Canteens, noodle bars and small takeaway kitchens cook the same stir-fry dishes all day and often lack trained wok cooks. They need a floor-standing induction cooking station with four pans, each of which works on its own. The cook seats a pan, picks a dish and adds the food. The station doses oils and sauces, stirs, and leaves the pan free to be lifted out and served.

The kitchen is hot, greasy and hosed down every night. Staff wash the station themselves, so whatever touches food in the pan must come off without tools. A power cut must not lock a dish in.

The maker is a catering-equipment firm that sells from a catalogue. Its trade is stainless sheet work with some machining. It cannot clad metal, and its press does single draws only.

| Need | Target or limit |
|---|---|
| Volume | 300 stations a year |
| Food | 0.6 kg in each of four pans |
| Heating | 14 kW in all |
| Supply | 415 V, three phases and neutral, 32 A |
| Width, closed and parked | 1250 mm at most |
| Moving in | endwise through a 900 mm clear doorway |
| Height, anything raised | 1350 mm at most |
| Pan rim above floor | 1000 mm at most |
| Mass, empty | 130 kg |
| Enclosure | IP25 |
| Stirring speed | 50 rpm or more |
| Covering or uncovering a pan | 4 s at most |
| Force on a hand caught between lid and pan | 150 N at most |
| Uncovering by hand without power | 90 N at most |
| Liquids | five for each pan; 30 L or more stored, including two GN 1/2 tubs, 150 mm deep |
| Empty pan left on full power | 260 °C at most |

# The design

**What the kitchen asks of the machine**

Four loads matter. The stirrer drags on 0.6 kg of food. The lid must move quickly yet not crush a hand. Someone will lean on a lid, and I take 100 N at its nose. Water comes from every side. The doorway limits the depth.

**Two pans a side, hinged at the outer edges**

Each pan gets a stirring head on a pedestal. From the pedestal's back to the lid's far edge a station is 63 + 313 = 376 mm long. With hinges at the rear, two stations in line plus the 145 mm control fascia take 2 × 376 + 145 = 897 mm, which leaves nothing for walls in a 900 mm doorway. Turned sideways, the pedestals stand at the left and right edges and 266 mm stays free between the lids.

A head that rises straight up is the other choice. Its top is at 1012 mm when shut, so the height limit allows 338 mm of lift. About 73 mm of that only brings the tools out of the pan, and the head still hangs between cook and food. A hinge tips it aside.

The cabinet stacks a 509 mm cupboard for the liquids, a 187 mm bay for the inverters, and the deck. The pan rim lands at 902 mm.

**Lifting quickly, shutting gently**

A 500 N self-locking actuator under each pedestal pulls a pin on a 40 mm lever. Over 60° the lever swings from 30° above level to 30° below, so its arm never falls under 34.6 mm. A 90° opening would cut the arm to 28 mm and need 57 mm of stroke. Opening torque is 500 × 0.0346 = 17 N m, against about 5.8 N m for a head estimated at 5 kg. The 42 mm stroke at 15 mm/s takes 2.8 s.

A rigid link would trap a hand and lock the pan in a power cut. So the rod ends in a slotted eye, clamped between two friction discs. Springs press with 460 N, and 460 × 0.3 × 2 = 276 N makes it slip. The slot's end opens the head; only friction and the head's own weight shut it, with the motor current limited to about 83 N. Two limiters in series see to that, each with its own shunt; a diode leads the opening current past the second.

Shut, the lever pin comes up against two screws in a 15 × 6 mm bar. With 100 N on the nose, the head's weight and the rod's push, each screw takes about 458 N, and the bar sees 458 × 10.5 / 54 = 89 MPa at its tapped holes.

**Reaching across the pan floor**

One fixed arm drags food round the same track. I use a planetary case instead: two paddles on axes 35 and 57 mm from the centre, sweeping about 37 mm each, plus a wall scraper. Together they sweep the flat floor, which is 78 mm in radius, but for a spot about 15 mm across in the middle, because the blades' tips are rounded. The paddle axes are 87 mm apart, so the sweeps never meet. A fixed 48-tooth sun and 22-tooth pinions turn the paddles 2.2 times for each turn of the case; an idler reverses one of them.

A 2 N m, 120 rpm worm gear motor drives through 24:48 teeth. That gives 60 rpm and 2 × 2 × 0.95 = 3.8 N m. The gears in the case are hardened 420 steel in food-grade grease. The wheel is acetal, with extra backlash for its growth when hot.

The food tries to turn the pan. At 6 N m peak the handle, held on a fork at 145 mm, sees 41 N. One PTFE stop locates the pan's wall.

**Heat and the empty pan**

Four 3.5 kW zones make 14 kW. Two share one phase: 2 × 14.6 = 29.2 A, so the 24 V supply belongs on another. A sprung sensor touches the pan through the glass 64 mm from its centre, over the heated ring, because a sensor at the centre would read late. Power falls from full at 120 °C to none at 220 °C.

The pan is spun from plain 430 sheet, which heats by induction and needs no cladding. It spreads heat less evenly than a clad pan.

Three fans draw air through grease filters under the base, across the inverters and out by the side louvres. About 190 m³/h carries 1100 W at a rise of 17 to 18 K.

**Liquids kept away from electronics**

Twenty peristaltic pumps, five for each pan, sit in the walls of two boxes below the inverter bay. Each hose runs unbroken from pump to nozzle and crosses the bay inside a 28 mm tube. Boards stand on the tray above the pumps, and the tray drains round each tube. Two 10 L tubs, four 3 L boxes and two 2 L jugs hold 36 L.

**Frame and processes**

At 300 a year the body is laser-cut and folded 304 sheet, 1 to 3 mm, welded. Its flanges stop short of each other at the corners. The 1.5 mm deck has four 250 mm openings, so it does not carry the heads: 2 mm channels under the pedestals pass the load to the side frames. Side panels are punched, since they need many louvres.

Parts needed 1200 times a year justify moulds: PPSU lid rings, nozzle blocks and drip cups, and flame-retardant PBT coil carriers. These have draft and even walls. Gear cases are cast in A356 and milled at their seats. The head cover is one shallow draw.

**Wiring and stopping**

The stop button's two contacts each open one of two relays in series on the 24 V drive rail, and the second contact also drops the mains contactor. A sensor in each pedestal frees the stirrer motor only in the last 1° of closing. At 8° the lid's far edge would still stand 313 × sin 8° = 44 mm high and let fingers in; at 1° it stands 5.5 mm high, and the ring's lip still reaches into the pan. Before the pedestal's back goes on, the sensor is screwed in or out until a feeler of 40 × cos 30° × sin 1° = 0.6 mm between lever pin and stop screws just keeps the motor off. The stirrer then starts only 188 × sin 1° = 3 mm above its working height, so whether the paddles sink into the stiffest dish without turning has to be tested.

Open windows between the lid's spokes would be up to 33 mm wide beside the head and about 60 mm before its nose. So the lid has 28 slots, 6 mm wide, which begin 85 mm from the stirrer's axis; the gear case under them sweeps only 76 mm. At full power 3.5 kW can raise 2.6 L/s of steam, which leaves through their 40 cm² at about 0.7 m/s. Each head's lead and hoses pass behind the hinge pin with a bow of slack.

**Assembly and service**

The frame is welded first. Pump boxes, switchgear, inverters and actuators go in from the open top, sides and rear. The deck is built upside down with its hobs, lowered and screwed down; then come pedestals, heads and panels. Breaker toggles sit behind a hatch with two thumb screws.

For washing, one left-hand thumb screw frees the gear case with paddles and scraper. The lid ring then slides off its screws.

**Check against the brief**

- Volume: met in the choice of processes.
- Food, 0.6 kg a pan: to be tested with the stiffest dish.
- Heating: met, 14 kW; the 24 V side can add up to 0.6 kW.
- Supply: met, 29.2 A on the fullest phase.
- Width: met, 1104 mm over the screw heads, and 2 × (483 + 107) = 1180 mm with the castors' brake pedals turned outward.
- Doorway: met, 809 mm over the hatch screws, and 809 + 56 = 865 mm if the front pedals point forward.
- Height: met, about 1200 mm with a head at the end of its travel.
- Pan rim: met, 902 mm.
- Mass: missed. The pieces add up to an estimated 148 kg, even with 1 mm panels, and hoses and wiring, which aren't among them, come on top. Frame and deck hold about 36 kg of 1.5 mm sheet; worked out afresh in 1 mm they would save a third of that, 12 kg of the 18 or more needed. Whether 1 mm still carries pans and heads has to be worked out, and the model doesn't have it; even then 6 kg or more would be missing. So will the buyer accept more than 148 kg on castors?
- IP25: to be tested. Intake slots are 10 mm wide and joints have gaskets or sills.
- Stirring: met, 60 rpm.
- Covering or uncovering: met, 2.8 s.
- Trapped hand: to be tested. At the lid's rear edge, 63 mm from the hinge, I expect up to (83 × 0.040 + 5.8) / 0.063 = 145 N. If a single current limit failed, only the slip would cap it, near 267 N, so shutting has a second current limit, independent of the first.
- Lifting by hand: met, at most (276 × 0.040 + 5.8) / 0.23 = 73 N at the nose.
- Liquids: met, five for each pan and 36 L, with both tubs.
- Empty pan: to be tested; I estimate a 235 °C peak.
- Washing: met for pan, paddles, scraper, gear case and lid. The nozzles stay in the head and must be flushed, and wiped while the lid is off. They end 18.5 mm below the hinge's 945 mm, so 926.5 − 902 = 24.5 mm above the pan's rim, and don't touch the food in it.

One weak spot remains in service: a broken hob glass can be changed only with the deck off. That stays open: the 276 mm glass lies under a 250 mm opening, so either a seat that takes it from above has to be drawn, or the buyer must be asked whether such a repair will do.

design.py (build123d, millimetres) builds the pieces and their assembly, and ends with product, the parts list, where each made piece names the folder of its shop programs. Its other words: bodies: what moves as one, the first standing still; joins: how the copies of a body hold; joints: a tree, each at 0 in the pose drawn; stops: copies that meet at the end of a range; loops: pins that close a linkage; couples: gears, screws, belts and cables; followers: pushed along until they touch; cables: drawn only; order: each copy with the way it comes from, and how far; show: about six seconds of the product at work; carries: the load of its use; yearly: how many are made in a year; spec: the ratings, loads, sizes and flows of such a product; drives: what moves each axis; tools: tool points with their payload. Part 1 of 5:

FILE: design.py
"""Four-pan induction cooking robot: a stainless cabinet with four hobs and four lifting, planetary stirring heads."""

import math
from functools import cache

from build123d import *


# Sheet gauges and holes
THIN, LIGHT, SHEET, THICK, PLATE = 1, 1.2, 1.5, 2, 3
M3, M4, M5, M6, M8 = 3, 4, 5, 6, 8  # tapped
CLEAR = {M3: 3.4, M4: 4.5, M5: 5.5, M6: 6.6}
CLINCH, CLINCH_SHANK = {M3: 4.2, M4: 5.4, M5: 6.4, M6: 8.7}, 0.9  # holes for self-clinching nuts
RELIEF = 4  # a flange stops this far short of a neighbouring flange's outside

# Cabinet: x from the middle, y from the front, z from the floor
HALF, DEPTH, TOP = 550, 805, 835
FASCIA, SKIRT = 145, 32
UNDER, FLOOR, TRAY = 106, 136, 645  # base's lower edge and top; tray's underside
INSIDE, CEILING, TRAY_TOP = HALF - SHEET, TOP - SHEET, TRAY + SHEET
FRAME = 527  # the side panels lie on this
OPENING, POST_DEEP, BASE_FRONT = 500, 30, 516
BAY = 705  # the rear service bay begins
ROOF = TRAY_TOP + 10  # the bay's roof stands above the tray, so that its wall is a dam
TRAY_UP, TRAY_DOWN, LAP_LEG = TRAY + 31, TRAY - 22, 16
BACK = DEPTH - SHEET - 1.5  # the rear cover lies on this, and reaches up behind the deck's skirt
DECK_SHIM = 0.8  # the deck drops over the frame with so much room a side
DECK_SEAT, DECK_HOLE = INSIDE - DECK_SHIM, 5.5
POST_TOP, POST_LAP = 802.5, 505
PANEL_SCREWS = [(38, 114), (694, 114), (687, 795), (102, 732)]
DECK_SCREWS = [(15, 666), (439, 819)]
COVER_HALF, COVER_TOP, COVER_TAPE = 535, 817, (10, 3)
COVER_RIB, COVER_RIB_Z = (1000, 30, 14), 400
REAR_SCREWS = [(s * 518, z) for s in (-1, 1) for z in (160, 455, 750)]
SILL_SCREWS = [(x, 121) for x in (-260, 0, 260)]
HATCH_X, HATCH_W, HATCH_Z, HATCH_GASKET, HATCH_GAP = -267, 270, (468, 640), 2, 1.4
HATCH_SCREWS, HATCH_PEGS = ([(HATCH_X + s * 125, z) for s in (-1, 1)] for z in (625, 475))
SHIELD, SHIELD_Y, SHIELD_WINDOW, TOGGLE = (228, 66), 783.5, (70, 42), (10, 7)
FAN_Y, FAN, FAN_T, FAN_DUCT, FAN_HUB, FAN_PITCH = 754, 92, 38, 88, 42, 82.5
FANS, BAY_WAYS = [(x, FAN_Y) for x in (-100, 0, 100)], [(-197, FAN_Y), (185, FAN_Y)]  # mains on the left, 24 V on the right
FAN_SCREWS = [(a * FAN_PITCH / 2, b * FAN_PITCH / 2) for a in (-1, 1) for b in (-1, 1)]
INTAKE_W, INTAKE_L, INTAKE_PITCH, INTAKE_COUNT = 10, 66, 14, 17  # slots over each filter, which keep a finger out while it is off
FILTER, FILTERS, FILTER_SCREWS = (256, 84, 10), [(0, 755), (316, 755)], [(-100, -59), (100, -59)]
LOUVRE_L, LOUVRE_W, LOUVRE_H = 52, 10, 5
LOUVRE_PITCH, LOUVRE_COUNT = (60, 18), (3, 5)
LOUVRE_GROUPS = [(231, 685), (535, 685), (246, 514), (467, 514)]  # middle of each group's lowest front louvre
BAFFLE_W, BAFFLE_LAP, BAFFLE_STEP, BAFFLE_FALL, BAFFLE_OVER = 176, 12, 20, 10, 81
GRILLE_AT, GRILLE_D, GRILLE_PITCH, GRILLE_COUNT = (399, 688), 2.4, 4, (23, 19)
MEMBRANE = (104, 88, 0.3)
RAIL_W, RAIL_H = 20, 30  # box tube
RAIL_X, RAIL_OVER, RAIL_LEG = 398, 141, 26  # channel under the pedestals
RAIL_SLOT = RAIL_W + 0.4  # the middle rail passes through each channel to the side frame
STIFFENER_X, REAR_RAIL_Y = 170, BACK - 2 - RAIL_W / 2
SHELF_HALF, SHELF_Y, SHELF_Z, SHELF_LIP = 338, 130, 424, 14
HANGER_X, HANGER_Y, HANGER_W = 310, 140, 40
BOX_X, BOX_Y, BOX_Z, BOX_END, BOX_LIP = 330, 45, 472, 686, 20
BOX_EDGE = 502
BOX_SEAM_X, BOX_TAB, BOX_SLIT = 377, (367, 478, 379, 493), 1
BOX_SCREWS = [(342, 100), (342, 464), (342, 672), (440, 37)]
HOSE_ROW_Z, GROMMET_D = 605, 14

# Castors and mains inlet
CASTOR_X, CASTOR_YS, CASTOR_TOP = 483, (51, 680), 102
CASTOR_HOLES = [(a * 23, b * 37) for a in (-1, 1) for b in (-1, 1)]
WHEEL_R, WHEEL_W, TRAIL = 41, 30, 26
MOUNT_W, FRONT_MOUNT, REAR_MOUNT = 72, (-47, 49), (-50, 119)
INLET, INLET_SIZE, INLET_SCREWS, INLET_WAY_D = (-337, 732), (64, 50, 62), [(-24, 0), (24, 0)], 25
GUARD_Y, GUARD_W, GUARD_Z = 787, 110, 61

# Doors
DOOR_X, DOOR_W, DOOR_DEEP, DOOR_Z, DOOR_TOP = 249, 496, 20, 139, 643
PULL_Z, PULL_RISE, PULL_LIP = 592, 11, 15
DOOR_EDGE = 8  # its side flanges are shallow, so that a jug passes the open door's heel
WINDOW_W, WINDOW_Z, WINDOW_R, PANE_LAP, PANE_T = 417, (178, 549), 8, 12, 4
PIVOT_X, PIVOT_Y, PIVOT_HOLE, PIVOT_LONG, DOOR_SWING = 484, 10, 6.3, 6, 120
STRIKE, CATCH_POLES = (40, 12, 1.2), 7.4
CATCH_X, CATCH_Y, CATCH_SCREWS = 50, DOOR_DEEP + STRIKE[2] + CATCH_POLES, [(-17.5, 0), (17.5, 0)]

# Controls, along the middle of the fascia
STOP_X, POWER_X, SCREEN_X, AERIAL_X = -441, -311, 296, 485
STOP_HOLE, POWER_HOLE, AERIAL_HOLE = 22.3, 19.2, 12.3
SCREEN_W, SCREEN_H, SCREEN_CUT = 255, 165, (230, 140)
SCREEN_SCREWS = [(a * 121, b * 60) for a in (-1, 1) for b in (-1, 1)]

# Stations: u from the lift axis toward the pan, v across, w up with the head shut
HINGE_X, HINGE_Z, ROWS, OPEN = 446, 945, (299, 629), 60
STIR = 188
PAN_X, MIDDLE_Y = HINGE_X - STIR, sum(ROWS) / 2
DECK_W = TOP - HINGE_Z
PED_BACK, PED_FRONT, PED_HALF, PED_LIP, PED_NECK, PED_TAB = -63, 33, 53.5, 30, -40, 30
GASKET_T, GASKET_GAP = 3, 2  # washers in the gasket keep the gap
FOOT_W = DECK_W + GASKET_GAP
HOOD_W, HOOD_LEAN, HOOD_LONG = 11, 35, 23
COWL_TURN, COWL_LONG = 44, 4  # the pedestal's back is rolled about the lift axis
BACK_KNEE, BACK_FALL, BACK_LIP = 50, 10, 18  # the lip of the head's back follows the cowl at 4.5 or less, and takes no finger
FLAP_KNEE, FLAP_FALL, FLAP_LONG, FLAP_LIP, FLAP_NOTCH = -26, 30, 22, 9, 22
PED_SCREWS = [(u, s * 45) for u in (-47, 8) for s in (-1, 1)]
PED_WINDOW, PED_DOWELS, DOWEL_D, DOWEL_LONG, DOWEL_SEAT, DOWEL_HOLE = (-53, -37, 23, 37, 6), [(23, -45), (-18, 45)], 4, 8, 3.98, 4.1
BACK_SCREWS, SUNK_D = [(-46, -85), (46, -85), (0, -100)], 6.72  # ISO 10642 M3
FLAP_SCREWS, LEAF_SCREWS, LEAF_W = [(-16, -16), (16, -16)], [(-14, 0), (0, 0), (14, 0)], -2
CUP_DEEP, CUP_HIGH = 29, 65
PIN_D, PIN_PLAY, PIN_HOLE, CLIP_GROOVE, CLIP_T = 10, 0.06, 10.2, 8, 1
ARM_IN, ARM_T, BUSH_D, ARM_END, TAIL_R, TAIL_UNDER = 55, 6, 12, 108, 48, -28
ARM_OUT, PIN_HALF = ARM_IN + ARM_T, ARM_IN + ARM_T + 4
LEVER_R, LEVER_ANGLE, LEVER_SLOT, EYE_HALF = 40, 150, 11.5, 10  # the slot's lower end stops the head at 61 degrees
LEVER = (LEVER_R * math.cos(math.radians(LEVER_ANGLE)), LEVER_R * math.sin(math.radians(LEVER_ANGLE)))
ANCHOR_W = -225  # the actuator's lower pin
ACTUATOR_LONG, STROKE, TUBE_D = -LEVER[1] - ANCHOR_W, 42, 28  # drawn in fully, at its end switch, with the head open
EYE_W, EYE_T, EYE_SLOT = 24, 12, 14.2  # the rod's slotted eye
SLIP_D, SLIP_BORE, SLIP_FLANGE, SLIP_THREAD, SLIP_PITCH, DISC_D, LINING_T, SLIP_WASHER = 14, 10.1, 3, 9, 1, 28, 2, 2.5
SPRING_T, SPRING_HIGH, SPRING_COUNT = 0.8, 1.5, 3  # free, each disc spring is 1.8 high: they press with 460 N, and the eye slips at 275 N
BAR_W, BAR_WIDE, BAR_T, STOP_VS, STOP_SCREW_LONG = 36, 15, 6, (-41, 41), 20  # over the lever pin with the head shut
SENSOR_R, SENSOR_ANGLE, SENSOR_GAP, SHUT_WINDOW, WELD_NUT_T, NUT_T = 55, 200, 1, 2, 4, 2.5  # the stirrer is free in the last degree, where no finger fits under the lid
HOSE, HEAD_LEAD, INDEX_LEAD = 8, 6, 3
RISER_AT, RISER_D, RISER_WALL, RISER_END, RISER_WAY, DRAIN_D = (-12, -33.5), 28, 1, TRAY - 8 - HINGE_Z, 30, 34  # the tray drains round each riser
SOCKET_AT, SOCKET_D, SOCKET_FLANGE, PLUG_TOP = (11, 26), 16, 5, 44

# Head
HEAD_BACK, HEAD_FRONT, HEAD_HALF, HEAD_R = -66, 230, 76, 22
HEAD_UNDER, HEAD_TOP, HEAD_SKIRT, SKIRT_U = -10, 66, -30, 37
HEAD_FLOOR, HEAD_LIP, COVER_RIM, COVER_PLAY, COVER_BEND = HEAD_UNDER + PLATE, 13, 6, 0.5, 2
SHELL_TOP, WALL_U, GLAND_AT, GLAND_D = HEAD_TOP - GASKET_GAP, 113, (48, 50), 12  # the wall parts the motor's room from the hoses'
COVER_SPACER = 6
COVER_SCREWS = [(u, s * 68) for u in (-47, 92, 200) for s in (-1, 1)]
SHELL_SCREWS = [(u, s * 68) for u in (60, 190) for s in (-1, 1)]
HEAD_BACK_SCREWS = [(-62, 55), (62, 55)]
RING_R, RING_TOP, RING_SEAT, RING_LIP, RING_WALL = 125, -16, -42.5, -49.5, 2.5
RIB_V, RIB_H = 11, 3.5
STEAM_SLOT, STEAM_ANGLES = (85, 110, 6), [side + s * (30 + 8 * k) for side in (0, 180) for s in (-1, 1) for k in range(7)]  # too narrow for a finger, and outside the gear case's sweep
RING_LUGS, RING_LUG_H, LIP_GAPS, LIP_GAP = 12, 4, (75, 105, 255, 285), 40
RING_SLIDE, KEYHOLE, RING_BORE = 6, 7.6, 37.6  # the ring slides off its screws by hand; the gear case's seal in its bore locks it
RING_PLAY, RING_RAMP = 0.3, 0.8  # its bosses are thinner than the screws' shoulders, and a ramp leads each head out of its keyhole
RING_SCREWS = [(a * 25 + RING_SLIDE / 2, b * 29) for a in (-1, 1) for b in (-1, 1)]
SHOULDER_HOLE = 4.2  # plastic pieces hang on shoulder screws
NOZZLE_U, NOZZLES, NOZZLE_SCREWS = 98, [(-6, -27), (6, -27), (0, 0), (6, 27), (-6, 27)], [(0, -14), (0, 14)]
NOZZLE_TOP = 8

# Stirrer drive
DRIVE_MODULE, PINION_TEETH, WHEEL_TEETH, MOTOR_ANGLE = 1.5, 24, 48, 210
DRIVE_APART = DRIVE_MODULE * (PINION_TEETH + WHEEL_TEETH) / 2
MOTOR_HOLES, GEARBOX_H, MOTOR_SHAFT, MOTOR_THREAD = [(x, y) for x in (-35, 13) for y in (-15, 15)], 33, 8, 6.5
MOTOR_PILOT, MOTOR_PILOT_H = 13, 2.5
TEETH_W, TEETH_FACE, PINION_W, SET_SCREW_W, BACKLASH = 36, 12, 28, 32, 0.1
WHEEL_BACKLASH = 0.3  # the acetal wheel grows 0.2 in radius when it is hot
HOUSING_TOP, HOUSING_D, FLANGE_D, FLANGE_T, FLANGE_PCD, PILOT_D, PILOT_PLAY = 32, 34, 52, 5, 43, 32, 0.03
NOSE_END, DOG_END, DOG_WIDE, DOG_PLAY, DOG_LEAD = -12, -14.7, 8, 0.2, 0.8
BEARING_BORE, BEARING_D, BEARING_T, LOWER_BEARING, SEAL_TRACK = 12, 24, 6, -6, 15
BEARING_SEAT = BEARING_D - 0.012  # M7
SQUARE, KEY_FLAT, END_PLAY, PRESS = 9, 4.6, 0.2, 0.03
CLOSE_PLAY, HUB_PLAY = 0.05, 0.15  # the gear case centres on its round bore, so its square goes on freely by hand
MAGNET_R, MAGNET_D, MAGNET_T, MAGNET_SEAT, MAGNET_W = 28, 6, 3, 5.9, TEETH_W + 1  # it lies on its pocket's floor

# Planetary gear case: sealed, packed with NSF H1 grease, and taken off for washing by one thumb screw
MODULE, SUN_TEETH, PLANET_TEETH = 1, 48, 22
GEAR_W, GEAR_FACE = -33, 7.8
THRUST_T, SPIGOT_D, SPIGOT_H = 1, 9.9, 0.8  # sun and paddle shafts rise 0.2, and then bear on the lid through washers that run in the grease
NEAR_R, FAR_R = MODULE * (SUN_TEETH + PLANET_TEETH) / 2, MODULE * (SUN_TEETH + 3 * PLANET_TEETH) / 2
NEAR_ANGLE, FAR_ANGLE, SCRAPER_ANGLE = 320, 100, 213
CASE_TOP, CASE_FLOOR, CASE_UNDER, BOSS_STEP, BOSS_END = -24, -34, -48, -60, -65
CASE_R, LOBE_R, SUN_ROOM, PLANET_ROOM, BOSS_D, BOSS_END_D = 33, 19, 26, 13, 30, 24
PLANET_SHAFT, PLANET_SEAT, PLANET_SEAT_W, PLANET_SQUARE, IDLER_PIN = 10, 16, -63, 6, 6
IDLER_BORE, IDLER_PIN_LONG, IDLER_FLOOR = 8, 18, -45
CASE_HUB_D, POST_D, POST_TOP_W, O_RING_W, O_RING_GROOVE = 16, 18, -16, -19.6, (15.6, 2)
SUN_NECK, SUN_COLLAR, SUN_BORE, SUN_SEAL_BORE, SUN_BUSH = 30, 31.6, 20, 18.2, 12
LID_HOLE, WIPER_HIGH = 32.5, 5.8
LID_CORD, LID_GROOVE, LID_LAND, LID_WAIST = 1.5, (2, 1.15), 2.5, 5  # the lid lies on the case, and squeezes its O-ring by 23%
COLLAR_D, COLLAR_T, COLLAR_GRIP, COLLAR_PRESS, TUBE_SLOT = 38, 2, 1, 0.3, 2.8  # the tube swings so far in the foot
LID_SCREWS = [(8, 50), (-25, 26), (-25.5, 44.5), (17, 28), (33, -3.5), (10, -32.5), (-22.5, -22.7)]
ARM_SCREWS = [(24, -6), (15, 4)]
PADDLE_W, PADDLE_HALF, PADDLE_LEG, RAKE = BOSS_END - 1.4, 9, (10, 26), 15
BLADE_X, BLADE_Y, BLADE_T, BLADE_SCREWS, LEG_END = (4, 32), (-47.1, -5), 5, [(18, -14), (18, -26)], -33  # its lip presses 0.5 into the pan's floor once the shaft has risen
BLADE_BACK, BLADE_KNEE, BLADE_LIP, BLADE_CORE = 1.5, -37.5, 1.2, (7, -36, 29, -8, 3)
SCRAPER_SCREWS, SCRAPER_GAP, SCRAPER_LIP, SCRAPER_PRESS, SCRAPER_NIP = [(105.5, -59), (104, -81), (91, -100)], 4.5, 1.5, 0.4, 0.5

# Pans and hobs
HOB_D, GLASS_D, GLASS_T = 250, 276, 4
HOB_GAP = 6  # the seal's thickness
PAN_Z = CEILING - HOB_GAP
PAN_R, PAN_HIGH, PAN_T, PAN_HEEL, PAN_BELLY, PAN_SLOPE = 122, 74.5, 2, 40, 70, 60
HANDLE_ANGLES, STOP_ANGLES = (237, 300), (30, 60)  # left front and left rear; the right side is their mirror
HANDLE_RIVET_Z, HANDLE_RIVET_ANGLE, BAND_T, HANDLE_RIVET_HOLE = 63, 13, 3, 4.1
HANDLE_BOSS, HANDLE_BOSS_H = 9, 3
HANDLE_ROWS = [(122.6, 59, 69, 44), (136, 64, 74, 33), (156, 75, 86, 25), (190, 87, 101, 20), (237, 91, 113, 27),
               (273, 97, 121, 29), (305, 108, 126, 25), (325, 114, 125, 20), (341, 117, 122, 10)]  # radius, underside, top, width
FORK_R, FORK_FOOT, FORK_SCREWS, FORK_HOLE, TONGUE, TONGUE_X = 148, 7, [(11, -15), (11, 15)], 4.3, (32, 10), -3.5
FORK_SHOULDER, TONGUE_KNEE, FORK_TOP, TONGUE_TIP = 52, 74, 83, 3  # the roof gathers a handle that is 3.6 aside
HANDLE_SLOT = (TONGUE[0] + 1, TONGUE[1] + 0.3, 0.5)  # the pan's centre can stray 1.5, and the ring's lip gathers 3.8
STOP_R, STOP_LONG, STOP_WIDE, STOP_HIGH, STOP_LOW, STOP_HEEL = PAN_R + 0.5, 54, 30, 48, 21, 4  # so that it centres this pan
STOP_PINS, STOP_PIN, STOP_HOLES, STOP_MOUTH = [(16, 0), (43, 0)], (6, 15), (6.2, 6.8), 9.8  # it stands on two welded pins and lifts off for washing; the wide hole lets it grow
STOP_KNEE, STOP_CROWN = 26, 20
COIL_Z, COIL_RIM, COIL_FLOOR, COIL_WALL = PAN_Z - GLASS_T, 132, -11, 2.5
COIL_RIBS, EAR_R, EAR_ANGLES = (24, 41, 58, 70, 87, 104), 152, (45, 135, 225, 315)
PROBE_R, PROBE_ANGLE, PROBE_D, PROBE_END = 64, 60, 8, -18  # the pan sensor stands in the winding's middle channel, and touches the pan through the glass
STUD_LONG, EARTH_STUD_LONG, STUD_HEAD, STUD_FLANGE = 30, 10, 12, 1.5  # the head is the seat of a coil carrier's ear or an earth terminal
FERRITE_R, FERRITE, FERRITE_COUNT = 68, (80, 15, 5), 6
COIL_FAN, COIL_FAN_T, COIL_FAN_PITCH, COIL_FAN_GAP = 80, 25, 71.5, 10
COIL_FAN_SCREWS = [(a * COIL_FAN_PITCH / 2, b * COIL_FAN_PITCH / 2) for a in (-1, 1) for b in (-1, 1)]

# Electrics and dosing
INVERTER_X, INVERTER_YS, INVERTER_SCREWS = 215, (320, 608), [(a * 95, b * 74) for a in (-1, 1) for b in (-1, 1)]
BOARD_T, STANDOFF_H, STANDOFF_D, BOARD_HOLE = 1.6, 8, 4.2, 3.2
STATION_BOARD, STATION_BOARD_X, MAIN_BOARD, MAIN_Y = (160, 90), 400, (160, 90), 640
STATION_HOLES = [(a * (STATION_BOARD[0] / 2 - 5), b * (STATION_BOARD[1] / 2 - 5)) for a in (-1, 1) for b in (-1, 1)] + [(13, -40)]
STATION_PLUGS = {**{f"pump {j + 1}": (26 * j - 52, -37) for j in range(5)}, "bus": (-56, 37), "head": (-20, 37), "actuator": (15, 37), "inverter": (39, 37), "jug": (59, 37), "pan": (68, -12)}
MAIN_PLUGS = {**{f"bus {k + 1}": (27 * k - 40.5, 34) for k in range(4)}, "stop": (-48, -37), "power": (-22, -37), "screen": (4, -37), "contactor": (32, -37), "fans": (56, -37), "supply": (-72, 0)}
PLUG_H = 9
MAIN_HOLES = [(a * (MAIN_BOARD[0] / 2 - 5), b * (MAIN_BOARD[1] / 2 - 5)) for a in (-1, 1) for b in (-1, 1)]
PUMP_YS, PUMP_Z, PUMP_SCREWS, PUMP_HOLE, PUMP_PORT = [195 + 52 * k for k in range(10)], 525, [(-16, -24), (16, 24)], 29, (32, 17)
BOARD_YS, TRAY_WAY_YS = (160, 455), (270, 565)  # the station boards stand on the tray, above all that is wet
SPEAKER_X, SPEAKER_Y, SPEAKER_SCREWS = 505, 443, [(0, -54), (0, 54)]
DIN_AT, DIN_LONG, DIN_SCREWS, DIN_MODULE = (-230, 520), 330, [(-155, 0), (155, 0)], 18
BREAKER_X, CONTACTOR_X, HOB_BREAKER_X, TERMINALS_X = -107, -37, 6, 111  # along the rail
SUPPLY_AT, SUPPLY_SCREWS = (60, 520), [(a * 75, b * 25) for a in (-1, 1) for b in (-1, 1)]
TRAY_WAY_D, STIRRER_WAY, EARTH_AT = 35, (497, 214), (-60, 400)
DECK_EARTH, PANEL_EARTH, COVER_EARTH = (-100, FAN_Y), (150, 690), (-40, 330)
JUG_X, JUG_Y, STIRRER_H, STIRRER_SCREWS = 437, 140, 51, [(-30, 78), (30, 78)]
BOTTLE_XS, BOTTLE_Y, BOTTLE_H = [-310 + 106 * k for k in range(4)], 165, 189
SCALE_X, SCALE_Z, SCALE_PITCH, SCALE_TICKS = -7, 39, 28.5, 5
TUBS, TUB_H = [(184, 208, FLOOR + 24), (-107, 310, SHELF_Z)], 150
RUNNER_APART, RUNNER_LONG = 150, 300
JUG_WALL, STIR_BAR = 0.8, (40, 8)


# Sketch and feature helpers
PLANES = {"X": Plane.YZ, "Y": Plane.XZ, "Z": Plane.XY}
CUT, KEEP = Mode.SUBTRACT, Mode.INTERSECT


def polar(r, angle):
    return (r * math.cos(math.radians(angle)), r * math.sin(math.radians(angle)))


def rect(a0, b0, a1, b1, r=0):
    return [(a0, b0, r), (a1, b0, r), (a1, b1, r), (a0, b1, r)]


def centred(w, h, r=0, at=(0, 0)):
    return rect(at[0] - w / 2, at[1] - h / 2, at[0] + w / 2, at[1] + h / 2, r)


def moved(spots, a=0, b=0):
    return [(p[0] + a, p[1] + b, *p[2:]) for p in spots]


def both(spots):
    """Spots of the right side, and their mirror."""
    return [(s * p[0], *p[1:]) for s in (-1, 1) for p in spots]


def outline(points):
    """A face through corners (a, b) or (a, b, radius)."""
    ends, edges = [], []
    for before, p, after in zip(points[-1:] + points[:-1], points, points[1:] + points[:1]):
        at, r = Vector(*p[:2]), p[2] if len(p) > 2 else 0
        back, on = (Vector(*before[:2]) - at).normalized(), (Vector(*after[:2]) - at).normalized()
        half = math.acos(max(-1, min(1, back.dot(on)))) / 2
        reach = r / math.tan(half) if r else 0
        ends.append((at + back * reach, at + (back + on).normalized() * (r / math.sin(half) - r) if r else None, at + on * reach))
    for (start, crown, end), following in zip(ends, ends[1:] + ends[:1]):
        if crown is not None:
            edges.append(Edge.make_three_point_arc(start, crown, end))
        if (following[0] - end).length > 1e-6:
            edges.append(Edge.make_line(end, following[0]))
    return Face(Wire(edges))


def hull(circles):
    """A face stretched round circles (a, b, radius) that are listed anticlockwise."""
    ways = [math.atan2(q[1] - p[1], q[0] - p[0]) - math.acos((p[2] - q[2]) / math.dist(p[:2], q[:2])) for p, q in zip(circles, circles[1:] + circles[:1])]
    rim = lambda c, way: (c[0] + c[2] * math.cos(way), c[1] + c[2] * math.sin(way))
    edges = []
    for c, following, come, go in zip(circles, circles[1:] + circles[:1], ways[-1:] + ways[:-1], ways):
        edges.append(Edge.make_three_point_arc(rim(c, come), rim(c, come + (go - come) % math.tau / 2), rim(c, go)))
        edges.append(Edge.make_line(rim(c, go), rim(following, go)))
    return Face(Wire(edges))


def slab(axis, shape, start, end, mode=Mode.ADD, draft=0):
    """Extrudes an outline from start to end along X (drawn in y, z), Y (x, z), Z (x, y) or a plane's normal."""
    plane = PLANES[axis] if isinstance(axis, str) else axis
    way = Vector(0, 1, 0) if isinstance(axis, str) and axis == "Y" else plane.z_dir
    way_out = way * math.copysign(1, end - start)
    face = Pos(way * start) * (plane * (outline(shape) if isinstance(shape, list) else shape))
    face = face if face.normal_at().dot(way_out) > 0 else -face
    extrude(face, amount=abs(end - start), taper=draft, mode=mode)


def rounds(axis, spots, d, start, end, mode=Mode.ADD):
    """Cylinders at spots, from start to end along the axis."""
    plane = PLANES[axis] if isinstance(axis, str) else axis
    way = Vector(0, 1, 0) if isinstance(axis, str) and axis == "Y" else plane.z_dir
    discs = [Pos(way * start) * (plane * (Pos(p[0], p[1]) * Face(Wire.make_circle(d / 2)))) for p in spots]
    extrude(discs, amount=end - start, dir=way, mode=mode)


def holes(axis, spots, d, start, end):
    rounds(axis, spots, d, start, end, CUT)


def fold(axis, path, t, start, end, radii=None):
    """Folded sheet of gauge t on the left of the path, with an inside radius of t unless radii gives another."""
    runs = [(Vector(*b) - Vector(*a)).normalized() for a, b in zip(path, path[1:])]
    lefts = [Vector(-r.Y, r.X) for r in runs]
    near, far = [path[0]], [tuple(Vector(*path[0]) + lefts[0] * t)[:2]]
    for k, p in enumerate(path[1:-1]):
        inner, turns_left = (radii or {}).get(k, t), runs[k].cross(runs[k + 1]).Z > 0
        q = Vector(*p) + (lefts[k] + lefts[k + 1]) * (t / (1 + lefts[k].dot(lefts[k + 1])))
        near.append((*p, inner + t * turns_left))
        far.append((q.X, q.Y, inner + t * (not turns_left)))
    near.append(path[-1])
    far.append(tuple(Vector(*path[-1]) + lefts[-1] * t)[:2])
    slab(axis, near + far[::-1], start, end)


def turned(profile, mode=Mode.ADD, at=Location()):
    """Revolves corners (r, z) about z."""
    revolve(at * (Plane.XZ * outline(profile)), Axis.Z.located(at), mode=mode)


def countersunk(d, mouth, deep, at):
    """A drilled hole along the z of at, with a mouth of 90 degrees and the drill's point."""
    turned([(0, 0), (mouth / 2, 0), (d / 2, (mouth - d) / 2), (d / 2, deep), (0, deep + 0.3 * d)], CUT, at)


def hexagon(across):
    return [polar(across / math.sqrt(3), 60 * k) for k in range(6)]


def keyed(play=0):
    """The stirrer shaft's square. One corner is cut off, so that wheel and gear case go on one way only."""
    h = (SQUARE - play) / 2
    cut = (KEY_FLAT - play / 2) * math.sqrt(2) - h
    return [(-h, -h), (h, -h), (h, cut), (cut, h), (-h, h)]


def spur(module, teeth, backlash=BACKLASH):
    """Outline of a 20 degree involute gear with a tooth on +x."""
    pitch = module * teeth / 2
    base, tip, root = pitch * math.cos(math.radians(20)), pitch + module, pitch - 1.25 * module
    involute = lambda r: math.degrees(math.tan(a := math.acos(min(1, base / r))) - a)
    half = lambda r: 90 / teeth - math.degrees(backlash / 2 / pitch) + involute(pitch) - involute(r)
    foot = root + 0.3 * module
    flank = [(foot, half(foot)), (pitch, half(pitch)), (tip, half(tip))]
    heel, edges = half(foot) + math.degrees(0.25 * module / root), []
    for k in range(teeth):
        at = 360 * k / teeth
        up, down = [polar(r, at - a) for r, a in flank], [polar(r, at + a) for r, a in flank[::-1]]
        edges += [Edge.make_line(polar(root, at - heel), up[0]), Edge.make_three_point_arc(*up), Edge.make_line(up[2], down[0]), Edge.make_three_point_arc(*down),
                  Edge.make_line(down[2], polar(root, at + heel)), Edge.make_line(polar(root, at + heel), polar(root, at + 360 / teeth - heel))]
    return Face(Wire(edges))


def meshing(turn, teeth, toward, mate, near=0):
    """The turn, nearest to near, at which a gear of mate teeth meshes with one of teeth at turn."""
    angle = toward + 180 + 180 / mate - (turn - toward) * teeth / mate
    return angle + round((near - angle) * mate / 360) * 360 / mate


# Places that several pieces share
STATIONS = [Pos(s * HINGE_X, y, HINGE_Z) * Rot(0, 0, 90 + 90 * s) for s in (-1, 1) for y in ROWS]
HOBS = [(s * PAN_X, y) for s in (-1, 1) for y in ROWS]
HANDLES = [a if s < 0 else 180 - a for s in (-1, 1) for a in HANDLE_ANGLES]
FORKS = [Pos(*p, TOP) * Rot(0, 0, a) * Pos(FORK_R, 0) for p, a in zip(HOBS, HANDLES)]
PAN_STOPS = [Pos(*p, TOP) * Rot(0, 0, a) * Pos(STOP_R, 0) for p, a in zip(HOBS, [a if s < 0 else 180 - a for s in (-1, 1) for a in STOP_ANGLES])]
SLOPE = Plane((0, FASCIA / 2, TOP - FASCIA / 2), x_dir=(1, 0, 0), z_dir=(0, -1, 1))
LEG = Plane((0, PADDLE_HALF, -PLATE), x_dir=(1, 0, 0), z_dir=(0, -math.cos(math.radians(RAKE)), -math.sin(math.radians(RAKE))))
MOTOR = Pos(STIR, 0, HEAD_FLOOR) * Pos(*polar(DRIVE_APART, MOTOR_ANGLE)) * Rot(0, 0, -90)
PUMP_WALL = [Plane((BOX_X, y, PUMP_Z), x_dir=(0, -1, 0), z_dir=(-1, 0, 0)).location for y in PUMP_YS]
PLANETS, IDLER = [polar(NEAR_R, NEAR_ANGLE), polar(FAR_R, FAR_ANGLE)], polar(NEAR_R, FAR_ANGLE)
FLANGE_SCREWS = [polar(FLANGE_PCD / 2, 120 * k) for k in range(3)]
SHUT_SENSOR, PROBE = polar(SENSOR_R, SENSOR_ANGLE), polar(PROBE_R, PROBE_ANGLE)
STATION_BOARDS = [Pos(s * STATION_BOARD_X, y, TRAY + STANDOFF_H) * Rot(0, 0, -90 * s) for s in (-1, 1) for y in BOARD_YS]
EARS = [polar(EAR_R, a) for a in EAR_ANGLES]


def plan(places, spots):
    """Where spots, given in each of the places, lie seen from above."""
    return [tuple((place * Pos(*p[:2])).position)[:2] for place in places for p in spots]


INVERTER_HOLES = plan([Pos(s * INVERTER_X, y) for s in (-1, 1) for y in INVERTER_YS], INVERTER_SCREWS)
CATCH_HOLES, SPEAKER_HOLES, STIRRER_HOLES = both(moved(CATCH_SCREWS, CATCH_X, CATCH_Y)), moved(SPEAKER_SCREWS, SPEAKER_X, SPEAKER_Y), both(moved(STIRRER_SCREWS, JUG_X, JUG_Y))
FILTER_HOLES = [p for at in FILTERS for p in moved(FILTER_SCREWS, *at)]
TRAY_WAYS = both([(STATION_BOARD_X, y) for y in TRAY_WAY_YS])


# Cabinet
def make_base():
    with BuildPart() as base:
        under, sill, post = FLOOR - SHEET, POST_LAP - 1, INSIDE - SHEET
        fold("X", [(BAY, FLOOR), (0, FLOOR), (0, UNDER)], SHEET, -BASE_FRONT, BASE_FRONT)
        fold("X", [(BACK, UNDER), (BACK, FLOOR), (BAY, FLOOR)], SHEET, -sill, sill)
        fold("Y", [(FRAME, UNDER), (FRAME, FLOOR), (-FRAME, FLOOR), (-FRAME, UNDER)], SHEET, POST_DEEP + 1, BAY - 1)
        front = [(sill, RELIEF), (BASE_FRONT + 2, RELIEF), (BASE_FRONT + 2, SHEET), (post, SHEET, SHEET), (post, POST_DEEP - SHEET, SHEET), (FRAME - RELIEF, POST_DEEP - SHEET),
                 (FRAME - RELIEF, POST_DEEP + 2), (sill, POST_DEEP + 2)]
        rear = [(sill, BAY - 2), (FRAME - RELIEF, BAY - 2), (FRAME - RELIEF, BAY + SHEET), (post, BAY + SHEET, SHEET), (post, BACK - SHEET, SHEET), (sill + 2, BACK - SHEET),
                (sill + 2, BACK - RELIEF), (sill, BACK - RELIEF)]
        for ear in (front, rear):  # they close the posts' feet
            slab("Z", ear, under, FLOOR)
            slab("Z", [(-p[0], *p[1:]) for p in ear], under, FLOOR)
        holes("X", PANEL_SCREWS[:2], CLINCH[M4], -HALF, HALF)
        holes("Y", SILL_SCREWS, CLINCH[M4], BACK - SHEET, BACK)
        for spots, d in ((both([(PIVOT_X, PIVOT_Y)]), CLINCH[M5]), (STIRRER_HOLES, CLINCH[M3]), (FILTER_HOLES, CLINCH[M4]), (moved(INLET_SCREWS, *INLET), CLEAR[M4]), ([INLET], INLET_WAY_D)):
            holes("Z", spots, d, under, FLOOR)
        slots = [centred(INTAKE_W, INTAKE_L, INTAKE_W / 2, (x + INTAKE_PITCH * (k - (INTAKE_COUNT - 1) / 2), y)) for x, y in FILTERS for k in range(INTAKE_COUNT)]
        extrude([Plane.XY.offset(FLOOR) * outline(slot) for slot in slots], SHEET, dir=(0, 0, -1), mode=CUT)  # cooling air
    return base.part


def castor_mount(span):
    with BuildPart() as mount:
        w, high = MOUNT_W / 2, FLOOR - SHEET - CASTOR_TOP
        fold("Y", [(-w, high), (-w, 0), (w, 0), (w, high)], PLATE, *span)
        holes("Z", CASTOR_HOLES, CLINCH[M6], 0, PLATE)
    return mount.part


def make_front_castor_mount():
    return castor_mount(FRONT_MOUNT)


def make_rear_castor_mount():
    return castor_mount(REAR_MOUNT)


def box_tube(long):
    with BuildPart() as tube:
        slab("X", centred(RAIL_W, RAIL_H, 2), -long / 2, long / 2)
        slab("X", centred(RAIL_W - 2 * SHEET, RAIL_H - 2 * SHEET, 0.5), -long / 2, long / 2, CUT)
    return tube.part


def make_cross_rail():
    return box_tube(2 * RAIL_X)


def make_rear_rail():
    """Spans the side frames. A second one, the middle rail, carries the head rails between their pedestals."""
    return box_tube(2 * (FRAME - SHEET))


def make_tub_runner():
    with BuildPart() as runner:
        high = TUBS[0][2] - FLOOR
        fold("Y", [(20, 0), (20, high), (-20, high), (-20, 0)], SHEET, -RUNNER_LONG / 2, RUNNER_LONG / 2)
    return runner.part


def make_splash_guard():
    with BuildPart() as guard:
        top = FLOOR - SHEET - GUARD_Z
        fold("X", [(0, 0), (0, top), (-22, top)], SHEET, -GUARD_W / 2, GUARD_W / 2)
    return guard.part


def make_right_front_post():
    with BuildPart() as post:
        fold("Z", [(OPENING, POST_DEEP), (OPENING, 0), (INSIDE, 0), (INSIDE, POST_DEEP), (FRAME + 2, POST_DEEP)], SHEET, UNDER, TRAY)
        slab("Y", rect(OPENING - 1, UNDER, BASE_FRONT, FLOOR), 0, POST_DEEP, CUT)
    return post.part


def make_left_front_post():
    return mirror(make_right_front_post(), Plane.YZ)


def make_right_rear_post():
    with BuildPart() as post:
        fold("Z", [(FRAME, BAY), (INSIDE, BAY), (INSIDE, BACK), (POST_LAP, BACK)], SHEET, UNDER, POST_TOP)
        holes("Y", REAR_SCREWS[3:], CLINCH[M4], BACK - SHEET, BACK)
    return post.part


def make_left_rear_post():
    return mirror(make_right_rear_post(), Plane.YZ)


def make_tray():
    """Ceiling of the cupboard and floor of the inverter bay."""
    with BuildPart() as tray:
        up, down, end, slit = TRAY_UP, TRAY_DOWN, BAY - RELIEF, TRAY_TOP - RELIEF
        fold("X", [(SHEET, up), (SHEET, TRAY), (BAY - SHEET, TRAY), (BAY - SHEET, down)], SHEET, RELIEF - FRAME, FRAME - RELIEF)
        fold("Y", [(FRAME, down), (FRAME, TRAY_TOP), (-FRAME, TRAY_TOP), (-FRAME, down)], SHEET, POST_DEEP + 3, end)
        for x in (-FRAME, FRAME - SHEET):  # the side flanges run on behind the panels' rear edges
            slab("X", [(end, down), (BAY, down), (BAY, TRAY_TOP), (end + SHEET, TRAY_TOP), (end + SHEET, slit), (end, slit)], x, x + SHEET)
        fold("Y", [(-DECK_SEAT, up), (-DECK_SEAT, TRAY), (DECK_SEAT, TRAY), (DECK_SEAT, up)], SHEET, SHEET + RELIEF, POST_DEEP)
        holes("X", DECK_SCREWS[:1], CLINCH[M4], -HALF, HALF)
        for spots, d in ((INVERTER_HOLES + CATCH_HOLES + SPEAKER_HOLES, CLINCH[M3]), (both(BOX_SCREWS), CLEAR[M3]), (both([(PIVOT_X, PIVOT_Y)]), PIVOT_HOLE),
                         (moved(MAIN_HOLES, 0, MAIN_Y) + plan(STATION_BOARDS, STATION_HOLES), STANDOFF_D), (TRAY_WAYS, TRAY_WAY_D), (plan(STATIONS, [RISER_AT]), DRAIN_D)):
            holes("Z", spots, d, TRAY, TRAY_TOP)
    return tray.part


def make_bulkhead():
    """Wall between the cupboard and the mains bay. Its top flange roofs the bay and carries the fans."""
    with BuildPart() as wall:
        under, ear, lap = ROOF - THIN, INSIDE - SHEET - 0.5, POST_LAP - 1
        fold("X", [(BAY + RELIEF, ROOF), (BAY, ROOF), (BAY, FLOOR), (BAY + 12, FLOOR)], THIN, -FRAME, FRAME)
        right = [(ear, BAY + RELIEF), (ear, BACK - RELIEF), (lap, BACK - RELIEF), (lap, BACK - 0.5)]
        slab("Z", right + [(-x, y) for x, y in right[::-1]], under, ROOF)
        for spots, d in ((FANS, FAN_DUCT), ([p for fan in FANS for p in moved(FAN_SCREWS, *fan)], CLEAR[M5]), (BAY_WAYS, TRAY_WAY_D)):
            holes("Z", spots, d, under, ROOF)
        for spots, d in ((moved(DIN_SCREWS, *DIN_AT), CLINCH[M4]), (moved(SUPPLY_SCREWS, *SUPPLY_AT), CLEAR[M4]), ([EARTH_AT], M5)):
            holes("Y", spots, d, BAY, BAY + THIN)
    return wall.part


def make_panel_lap():
    """Angle on the bulkhead, on which a side panel's rear edge lies."""
    with BuildPart() as lap:
        fold("Z", [(0, -LAP_LEG), (0, 0), (-LAP_LEG, 0)], THIN, 0, TRAY_DOWN - 0.5 - FLOOR)
    return lap.part


def make_shelf():
    with BuildPart() as shelf:
        lip = SHELF_Z - SHELF_LIP
        fold("X", [(BAY, lip), (BAY, SHELF_Z), (SHELF_Y, SHELF_Z), (SHELF_Y, lip)], LIGHT, RELIEF - SHELF_HALF, SHELF_HALF - RELIEF)
        fold("Y", [(SHELF_HALF, lip), (SHELF_HALF, SHELF_Z), (-SHELF_HALF, SHELF_Z), (-SHELF_HALF, lip)], LIGHT, SHELF_Y + RELIEF, BAY - RELIEF)
    return shelf.part


def make_shelf_hanger():
    with BuildPart() as hanger:
        w = HANGER_W / 2 - 1
        fold("Z", [(-w, 15), (-w, 0), (w, 0), (w, 15)], SHEET, 0, TRAY - SHELF_Z)
    return hanger.part

def make_right_side_frame():
    """Carries the deck's edge and the top of the side panel, and closes the inverter bay before and behind the panel."""
    with BuildPart() as frame:
        low, knee, band, top, rise = TRAY_TOP + 0.5, TRAY_TOP + 12, 780, CEILING - THICK, TOP - FASCIA - 5
        front, rear, nose = (POST_DEEP + 4, 80), (BAY - 18, BAY - 8), 2 * SHEET + 1
        slab("X", [(nose, low), (front[0] - 2, low), (front[0] - 2, knee), (front[1], knee), (front[1], 680, 10), (180, band, 10), (rear[0], band, 10), (rear[0], knee), (rear[1] + 2, knee),
                   (rear[1] + 2, low), (BAY - 0.5, low), (BAY - 0.5, ROOF + 0.5), (BAY + 20, ROOF + 0.5), (BAY + 20, band, 10), (BACK - 2, band), (BACK - 2, top), (top - rise, top), (nose, nose + rise)], FRAME - SHEET, FRAME)
        for span in (front, rear):
            fold("Y", [(FRAME - 20, TRAY_TOP), (FRAME, TRAY_TOP), (FRAME, knee)], SHEET, *span)
        holes("X", PANEL_SCREWS[2:], CLINCH[M4], FRAME - SHEET, FRAME)
    return frame.part


def make_left_side_frame():
    return mirror(make_right_side_frame(), Plane.YZ)


def make_head_rail():
    """Channel under two pedestals, about the lift axis and the deck's underside."""
    with BuildPart() as rail:
        outer, inner, apart = HINGE_X - DECK_SEAT, HINGE_X - RAIL_X, MIDDLE_Y - ROWS[0]
        fold("Y", [(inner, -RAIL_LEG), (inner, 0), (outer, 0), (outer, -RAIL_LEG)], THICK, -apart - RAIL_OVER, apart + RAIL_OVER)
        slab("Z", rect(HINGE_X - FRAME, -RAIL_SLOT / 2, inner, RAIL_SLOT / 2), -RAIL_LEG, 0, CUT)
        for v in (-apart, apart):
            slab("Z", moved(rect(*PED_WINDOW), 0, v), -THICK, 0, CUT)
            for spots, d in (([RISER_AT], RISER_WAY), (PED_DOWELS, CLEAR[M5]), (PED_SCREWS, CLINCH[M5])):
                holes("Z", moved(spots, 0, v), d, -THICK, 0)
        holes("X", both([(MIDDLE_Y - DECK_SCREWS[1][0], DECK_SCREWS[1][1] - CEILING)]), CLINCH[M4], outer, outer + THICK)
    return rail.part


def make_actuator_hanger():
    with BuildPart() as hanger:
        high = CEILING - THICK - HINGE_Z - ANCHOR_W
        slab("Z", [(-13, -14, 10), (13, -14, 10), (30, high), (-30, high)], 0, PLATE)
        holes("Z", [(0, 0)], PIN_HOLE, 0, PLATE)
    return hanger.part


def make_deck():
    with BuildPart() as deck:  # the slits at its corners are welded shut and ground flush
        edge = [(0, TRAY), (0, TOP - FASCIA), (FASCIA, TOP), (DEPTH, TOP)]
        fold("X", [(DEPTH, TOP - SKIRT), *edge[::-1]], SHEET, RELIEF - HALF, HALF - RELIEF)
        mitre, bend = math.tan(math.radians(22.5)), 2 * SHEET
        for k, (a, b) in enumerate(zip(edge, edge[1:])):
            along, long = Vector(0, b[0] - a[0], b[1] - a[1]).normalized(), math.dist(a, b)
            deep = SKIRT - 2 * (k == 0)
            start, start_lean = (0, 0) if k == 0 else (bend * mitre + 0.5, mitre)
            end, end_lean = (long - RELIEF, 0) if k == 2 else (long - bend * mitre - 0.5, mitre)
            fold(Plane((0, *a), x_dir=(1, 0, 0), z_dir=along), [(-HALF, bend + 1), (-HALF, 0), (HALF, 0), (HALF, bend + 1)], SHEET, start, end)
            skirt = [(start, -bend - 1), (end, -bend - 1), (end - end_lean * (deep - bend - 1), -deep), (start + start_lean * (deep - bend - 1), -deep)]
            for x in (-HALF, INSIDE):
                slab(Plane((0, *a), x_dir=along, z_dir=(1, 0, 0)), skirt, x, x + SHEET)
        holes("X", DECK_SCREWS, DECK_HOLE, -HALF, HALF)
        holes("Z", HOBS, HOB_D, CEILING, TOP)
        for station in STATIONS:
            slab(Plane(station), rect(*PED_WINDOW), DECK_W - SHEET, DECK_W, CUT)
        for places, spots, d in ((STATIONS, [RISER_AT], RISER_WAY), (STATIONS, PED_SCREWS, CLEAR[M6]), (STATIONS, PED_DOWELS, DOWEL_HOLE), (FORKS, FORK_SCREWS, FORK_HOLE)):
            holes("Z", plan(places, spots), d, CEILING, TOP)
        for x, d in ((STOP_X, STOP_HOLE), (POWER_X, POWER_HOLE), (AERIAL_X, AERIAL_HOLE)):
            holes(SLOPE, [(x, 0)], d, -SHEET, 0)
        slab(SLOPE, centred(*SCREEN_CUT, 3, (SCREEN_X, 0)), -SHEET, 0, CUT)
        holes(SLOPE, moved(SCREEN_SCREWS, SCREEN_X), CLEAR[M3], -SHEET, 0)
    return deck.part


PANEL = [(POST_DEEP, UNDER), (BAY - 2, UNDER), (BAY - 2, POST_TOP), (159, POST_TOP), (POST_DEEP, 673.5)]
LOUVRES = [(y + LOUVRE_PITCH[0] * i, z + LOUVRE_PITCH[1] * k) for y, z in LOUVRE_GROUPS for i in range(LOUVRE_COUNT[0]) for k in range(LOUVRE_COUNT[1])]
GRILLE = [(GRILLE_AT[0] + GRILLE_PITCH * i, GRILLE_AT[1] + GRILLE_PITCH * k) for i in range(GRILLE_COUNT[0]) for k in range(GRILLE_COUNT[1])]


def side_panel(side, grille):
    """Lies flat with its outside up; x is the cabinet's y times side."""
    with BuildPart() as hood:
        l, w = LOUVRE_L / 2, LOUVRE_W / 2
        slab("X", [(-w, 0), (w, 0), (-w, LOUVRE_H)], -l, l)
        slab("Y", [(-l, 0), (l, 0), (l - LOUVRE_H, LOUVRE_H), (LOUVRE_H - l, LOUVRE_H)], -w, w, KEEP)
    with BuildPart() as louvre:
        slab("Z", centred(LOUVRE_L, LOUVRE_W), 0, THIN)
        add(Pos(0, 0, THIN) * hood.part)
        add(hood.part, mode=CUT)
    spots = [(side * y, z) for y, z in LOUVRES]
    circles = [((side * y, z), CLEAR[M4]) for y, z in PANEL_SCREWS] + [(p, GRILLE_D) for p in GRILLE if grille]
    openings = [outline(centred(LOUVRE_L, LOUVRE_W, 0, p)).outer_wire() for p in spots] + [Pos(*p) * Wire.make_circle(d / 2) for p, d in circles]
    blank = Face(outline([(side * y, z) for y, z in PANEL][::side]).outer_wire(), openings)
    with BuildPart() as panel:
        extrude(blank, THIN, dir=(0, 0, 1))
        with Locations(*spots):
            add(louvre.part)
    return panel.part


def make_right_side_panel():
    return side_panel(1, grille=True)


def make_left_side_panel():
    return side_panel(-1, grille=False)


def make_baffle():
    """Stands behind a group of louvres; its sill leads water out again through the lowest of them."""
    with BuildPart() as baffle:
        sill = -BAFFLE_OVER - LOUVRE_W / 2
        fold("Y", [(0, BAFFLE_LAP), (0, 0), (BAFFLE_STEP, 0), (BAFFLE_STEP, sill + BAFFLE_FALL), (0, sill), (0, sill - BAFFLE_LAP)], THIN, -BAFFLE_W / 2, BAFFLE_W / 2)
    return baffle.part


COVER_FACE, SHIELD_AT = BACK + THIN, (HATCH_X, DIN_AT[1])


def make_rear_cover():
    with BuildPart() as cover:
        slab("Y", rect(-COVER_HALF, UNDER, COVER_HALF, COVER_TOP, 3), BACK, COVER_FACE)
        slab("Y", centred(*SHIELD, 3, SHIELD_AT), BACK, COVER_FACE, CUT)
        for spots, d in ((REAR_SCREWS + SILL_SCREWS, CLEAR[M4]), (HATCH_SCREWS, CLINCH[M4]), (HATCH_PEGS, CLINCH[M3])):
            holes("Y", spots, d, BACK, COVER_FACE)
    return cover.part


def make_cover_rib():
    """Its laps lie on z = 0."""
    with BuildPart() as rib:
        long, wide, deep = COVER_RIB
        w = wide / 2
        fold("X", [(-w - BAFFLE_LAP, 0), (-w, 0), (-w, deep), (w, deep), (w, 0), (w + BAFFLE_LAP, 0)], THIN, -long / 2, long / 2)
    return rib.part


def make_breaker_shield():
    """A well behind the hatch, in which only the breakers' toggles can be reached; its laps lie on z = 0."""
    with BuildPart() as shield:
        w, h, deep = SHIELD[0] / 2, SHIELD[1] / 2, BACK - SHIELD_Y - THIN
        fold("X", [(-h - 9, 0), (-h, 0), (-h, deep), (h, deep), (h, 0), (h + 9, 0)], THIN, 2 - w, w - 2)
        fold("Y", [(-w, 0), (-w, deep), (w, deep), (w, 0)], THIN, 2 - h, h - 2)
        for x in (BREAKER_X, HOB_BREAKER_X + 1.5 * DIN_MODULE):
            slab("Z", centred(*SHIELD_WINDOW, 2, (DIN_AT[0] + x - HATCH_X, 0)), deep, deep + THIN, CUT)
    return shield.part


HATCH = rect(HATCH_X - HATCH_W / 2, HATCH_Z[0], HATCH_X + HATCH_W / 2, HATCH_Z[1], 5)


def make_hatch():
    """Stands in two notches on its pegs, and is drawn on its gasket by two thumb screws."""
    with BuildPart() as hatch:
        face = COVER_FACE + HATCH_GAP
        slab("Y", HATCH, face, face + THIN)
        holes("Y", HATCH_SCREWS, CLEAR[M4], face, face + THIN)
        for x, z in HATCH_PEGS:
            slab("Y", hull([(x, z, SHOULDER_HOLE / 2), (x, HATCH_Z[0], SHOULDER_HOLE / 2)]), face, face + THIN, CUT)
    return hatch.part


def make_hatch_gasket():
    with BuildPart() as gasket:
        (x0, low), (x1, high) = HATCH_PEGS[0], HATCH_SCREWS[1]
        slab("Z", rect(x0 - 5, low + 4, x1 + 5, high - 4, 4), 0, HATCH_GASKET)
        slab("Z", rect(x0 + 5, low + 11, x1 - 5, high - 11, 2), 0, HATCH_GASKET, CUT)
    return gasket.part


def make_door():
    with BuildPart() as door:  # its corners are welded and ground flush
        w, top, back = DOOR_W / 2, DOOR_TOP - LIGHT, DOOR_DEEP - LIGHT
        flat = w - RELIEF
        fold("X", [(LIGHT, top - 4), (LIGHT, top), (back, top), (back, PULL_Z + PULL_RISE), (0, PULL_Z), (0, DOOR_Z), (DOOR_DEEP, DOOR_Z)], LIGHT, -flat, flat)
        slab("Y", [(-flat, top - 4), (-flat, DOOR_TOP - PULL_LIP, 8), (flat, DOOR_TOP - PULL_LIP, 8), (flat, top - 4)], 0, LIGHT)
        fold("Z", [(-w, DOOR_EDGE), (-w, 0), (w, 0), (w, DOOR_EDGE)], LIGHT, DOOR_Z + RELIEF, PULL_Z - 3)
        slab("Y", rect(-WINDOW_W / 2, WINDOW_Z[0], WINDOW_W / 2, WINDOW_Z[1], WINDOW_R), 0, LIGHT, CUT)
        pivots = both([(PIVOT_X - DOOR_X, PIVOT_Y)])
        holes("Z", pivots, PIVOT_HOLE, DOOR_Z, DOOR_Z + LIGHT)
        holes("Z", pivots, CLINCH[M5], top, DOOR_TOP)
    return door.part


def pump_box_sheet(hand):
    with BuildPart() as box:
        outer = FRAME - 3
        fold("Y", [(BOX_X + BOX_LIP, TRAY), (BOX_X, TRAY), (BOX_X, BOX_Z), (BOX_EDGE, BOX_Z)], THIN, BOX_Y + RELIEF, BOX_END)
        fold("X", [(BOX_Y, TRAY - 10), (BOX_Y, BOX_Z), (BOX_Y + 10, BOX_Z)], THIN, BOX_X + RELIEF, outer)
        fold("X", [(BOX_Y + THIN, TRAY - 10), (BOX_Y + THIN, TRAY), (POST_DEEP + 1, TRAY)], THIN, BOX_X + 3 * BOX_LIP, OPENING - 10)
        slab("Y", rect(BOX_X, BOX_Z + RELIEF, BOX_X + RELIEF, TRAY - 10), BOX_Y, BOX_Y + THIN)
        holes("Z", BOX_SCREWS, CLINCH[M3], TRAY - THIN, TRAY)
        for place in PUMP_WALL:
            holes(Plane(place), [(0, 0)], PUMP_HOLE, -THIN, 0)
            holes(Plane(place), [(hand * a, b) for a, b in PUMP_SCREWS], CLINCH[M3], -THIN, 0)
            holes(Plane(place), [(0, HOSE_ROW_Z - PUMP_Z)], GROMMET_D, -THIN, 0)  # hose
        holes("Z", [STIRRER_WAY], GROMMET_D, BOX_Z, BOX_Z + THIN)  # stirrer lead
        x0, z0, x1, z1 = BOX_TAB
        seam = outline(rect(*BOX_TAB)) - outline(rect(x0 + BOX_SLIT, z0, x1 - BOX_SLIT, z1 - BOX_SLIT)) + outline(rect(BOX_SEAM_X - BOX_SLIT, z1, BOX_SEAM_X, TRAY - 25))
        slab("Y", seam.face(), BOX_Y, BOX_Y + THIN, CUT)  # the front's seam and its tab are a slit
    return box.part


def make_right_pump_box():
    return pump_box_sheet(1)


def make_left_pump_box():
    return mirror(pump_box_sheet(-1), Plane.YZ)


# Pedestal, about the lift axis
def make_pedestal_gasket():
    """Seals the foot to the deck."""
    with BuildPart() as gasket:
        slab("Z", rect(PED_BACK, -PED_HALF, PED_FRONT, PED_HALF, 4), 0, GASKET_T)
        slab("Z", rect(*PED_WINDOW), 0, GASKET_T, CUT)
        holes("Z", [RISER_AT], RISER_WAY, 0, GASKET_T)
        holes("Z", PED_SCREWS, 10.4, 0, GASKET_T)  # spacer washers, 10 across
        holes("Z", PED_DOWELS, DOWEL_D, 0, GASKET_T)
    return gasket.part


def make_tube_collar():
    """Stretched over the actuator's tube, it slides on the foot and covers the slot in it."""
    with BuildPart() as collar:
        turned(rect((TUBE_D - COLLAR_GRIP) / 2, 0, COLLAR_D / 2, COLLAR_T))
    return collar.part


def make_pedestal_foot():
    """A closed floor: the hoses pass through its riser, and the leads end at its socket."""
    with BuildPart() as foot:
        v, back, front, top = PED_HALF - THICK, PED_BACK + THICK, PED_FRONT - THICK, FOOT_W + THICK
        fold("Y", [(back, FOOT_W + PED_LIP), (back, FOOT_W), (0, FOOT_W)], THICK, -v, v)
        slab("Z", [(0, -v), (front, -v, THICK), (front, v, THICK), (0, v)], FOOT_W, top)
        slab("Z", hull([(u, 0, TUBE_D / 2 + 0.5) for u in (LEVER[0], LEVER[0] - TUBE_SLOT)]), FOOT_W, top, CUT)
        for spots, d in ((PED_SCREWS, CLEAR[M6]), (PED_DOWELS, DOWEL_SEAT), ([RISER_AT], RISER_D), ([SOCKET_AT], SOCKET_D + 0.2)):
            holes("Z", spots, d, FOOT_W, top)
        holes("X", BACK_SCREWS, CLINCH[M3], back, back + THICK)
    return foot.part


def make_hose_riser():
    """Leads five unbroken hoses through the inverter bay, and drains the pedestal into the pump box."""
    with BuildPart() as riser:
        turned(rect(RISER_D / 2 - RISER_WALL, RISER_END, RISER_D / 2, FOOT_W + THICK))
    return riser.part
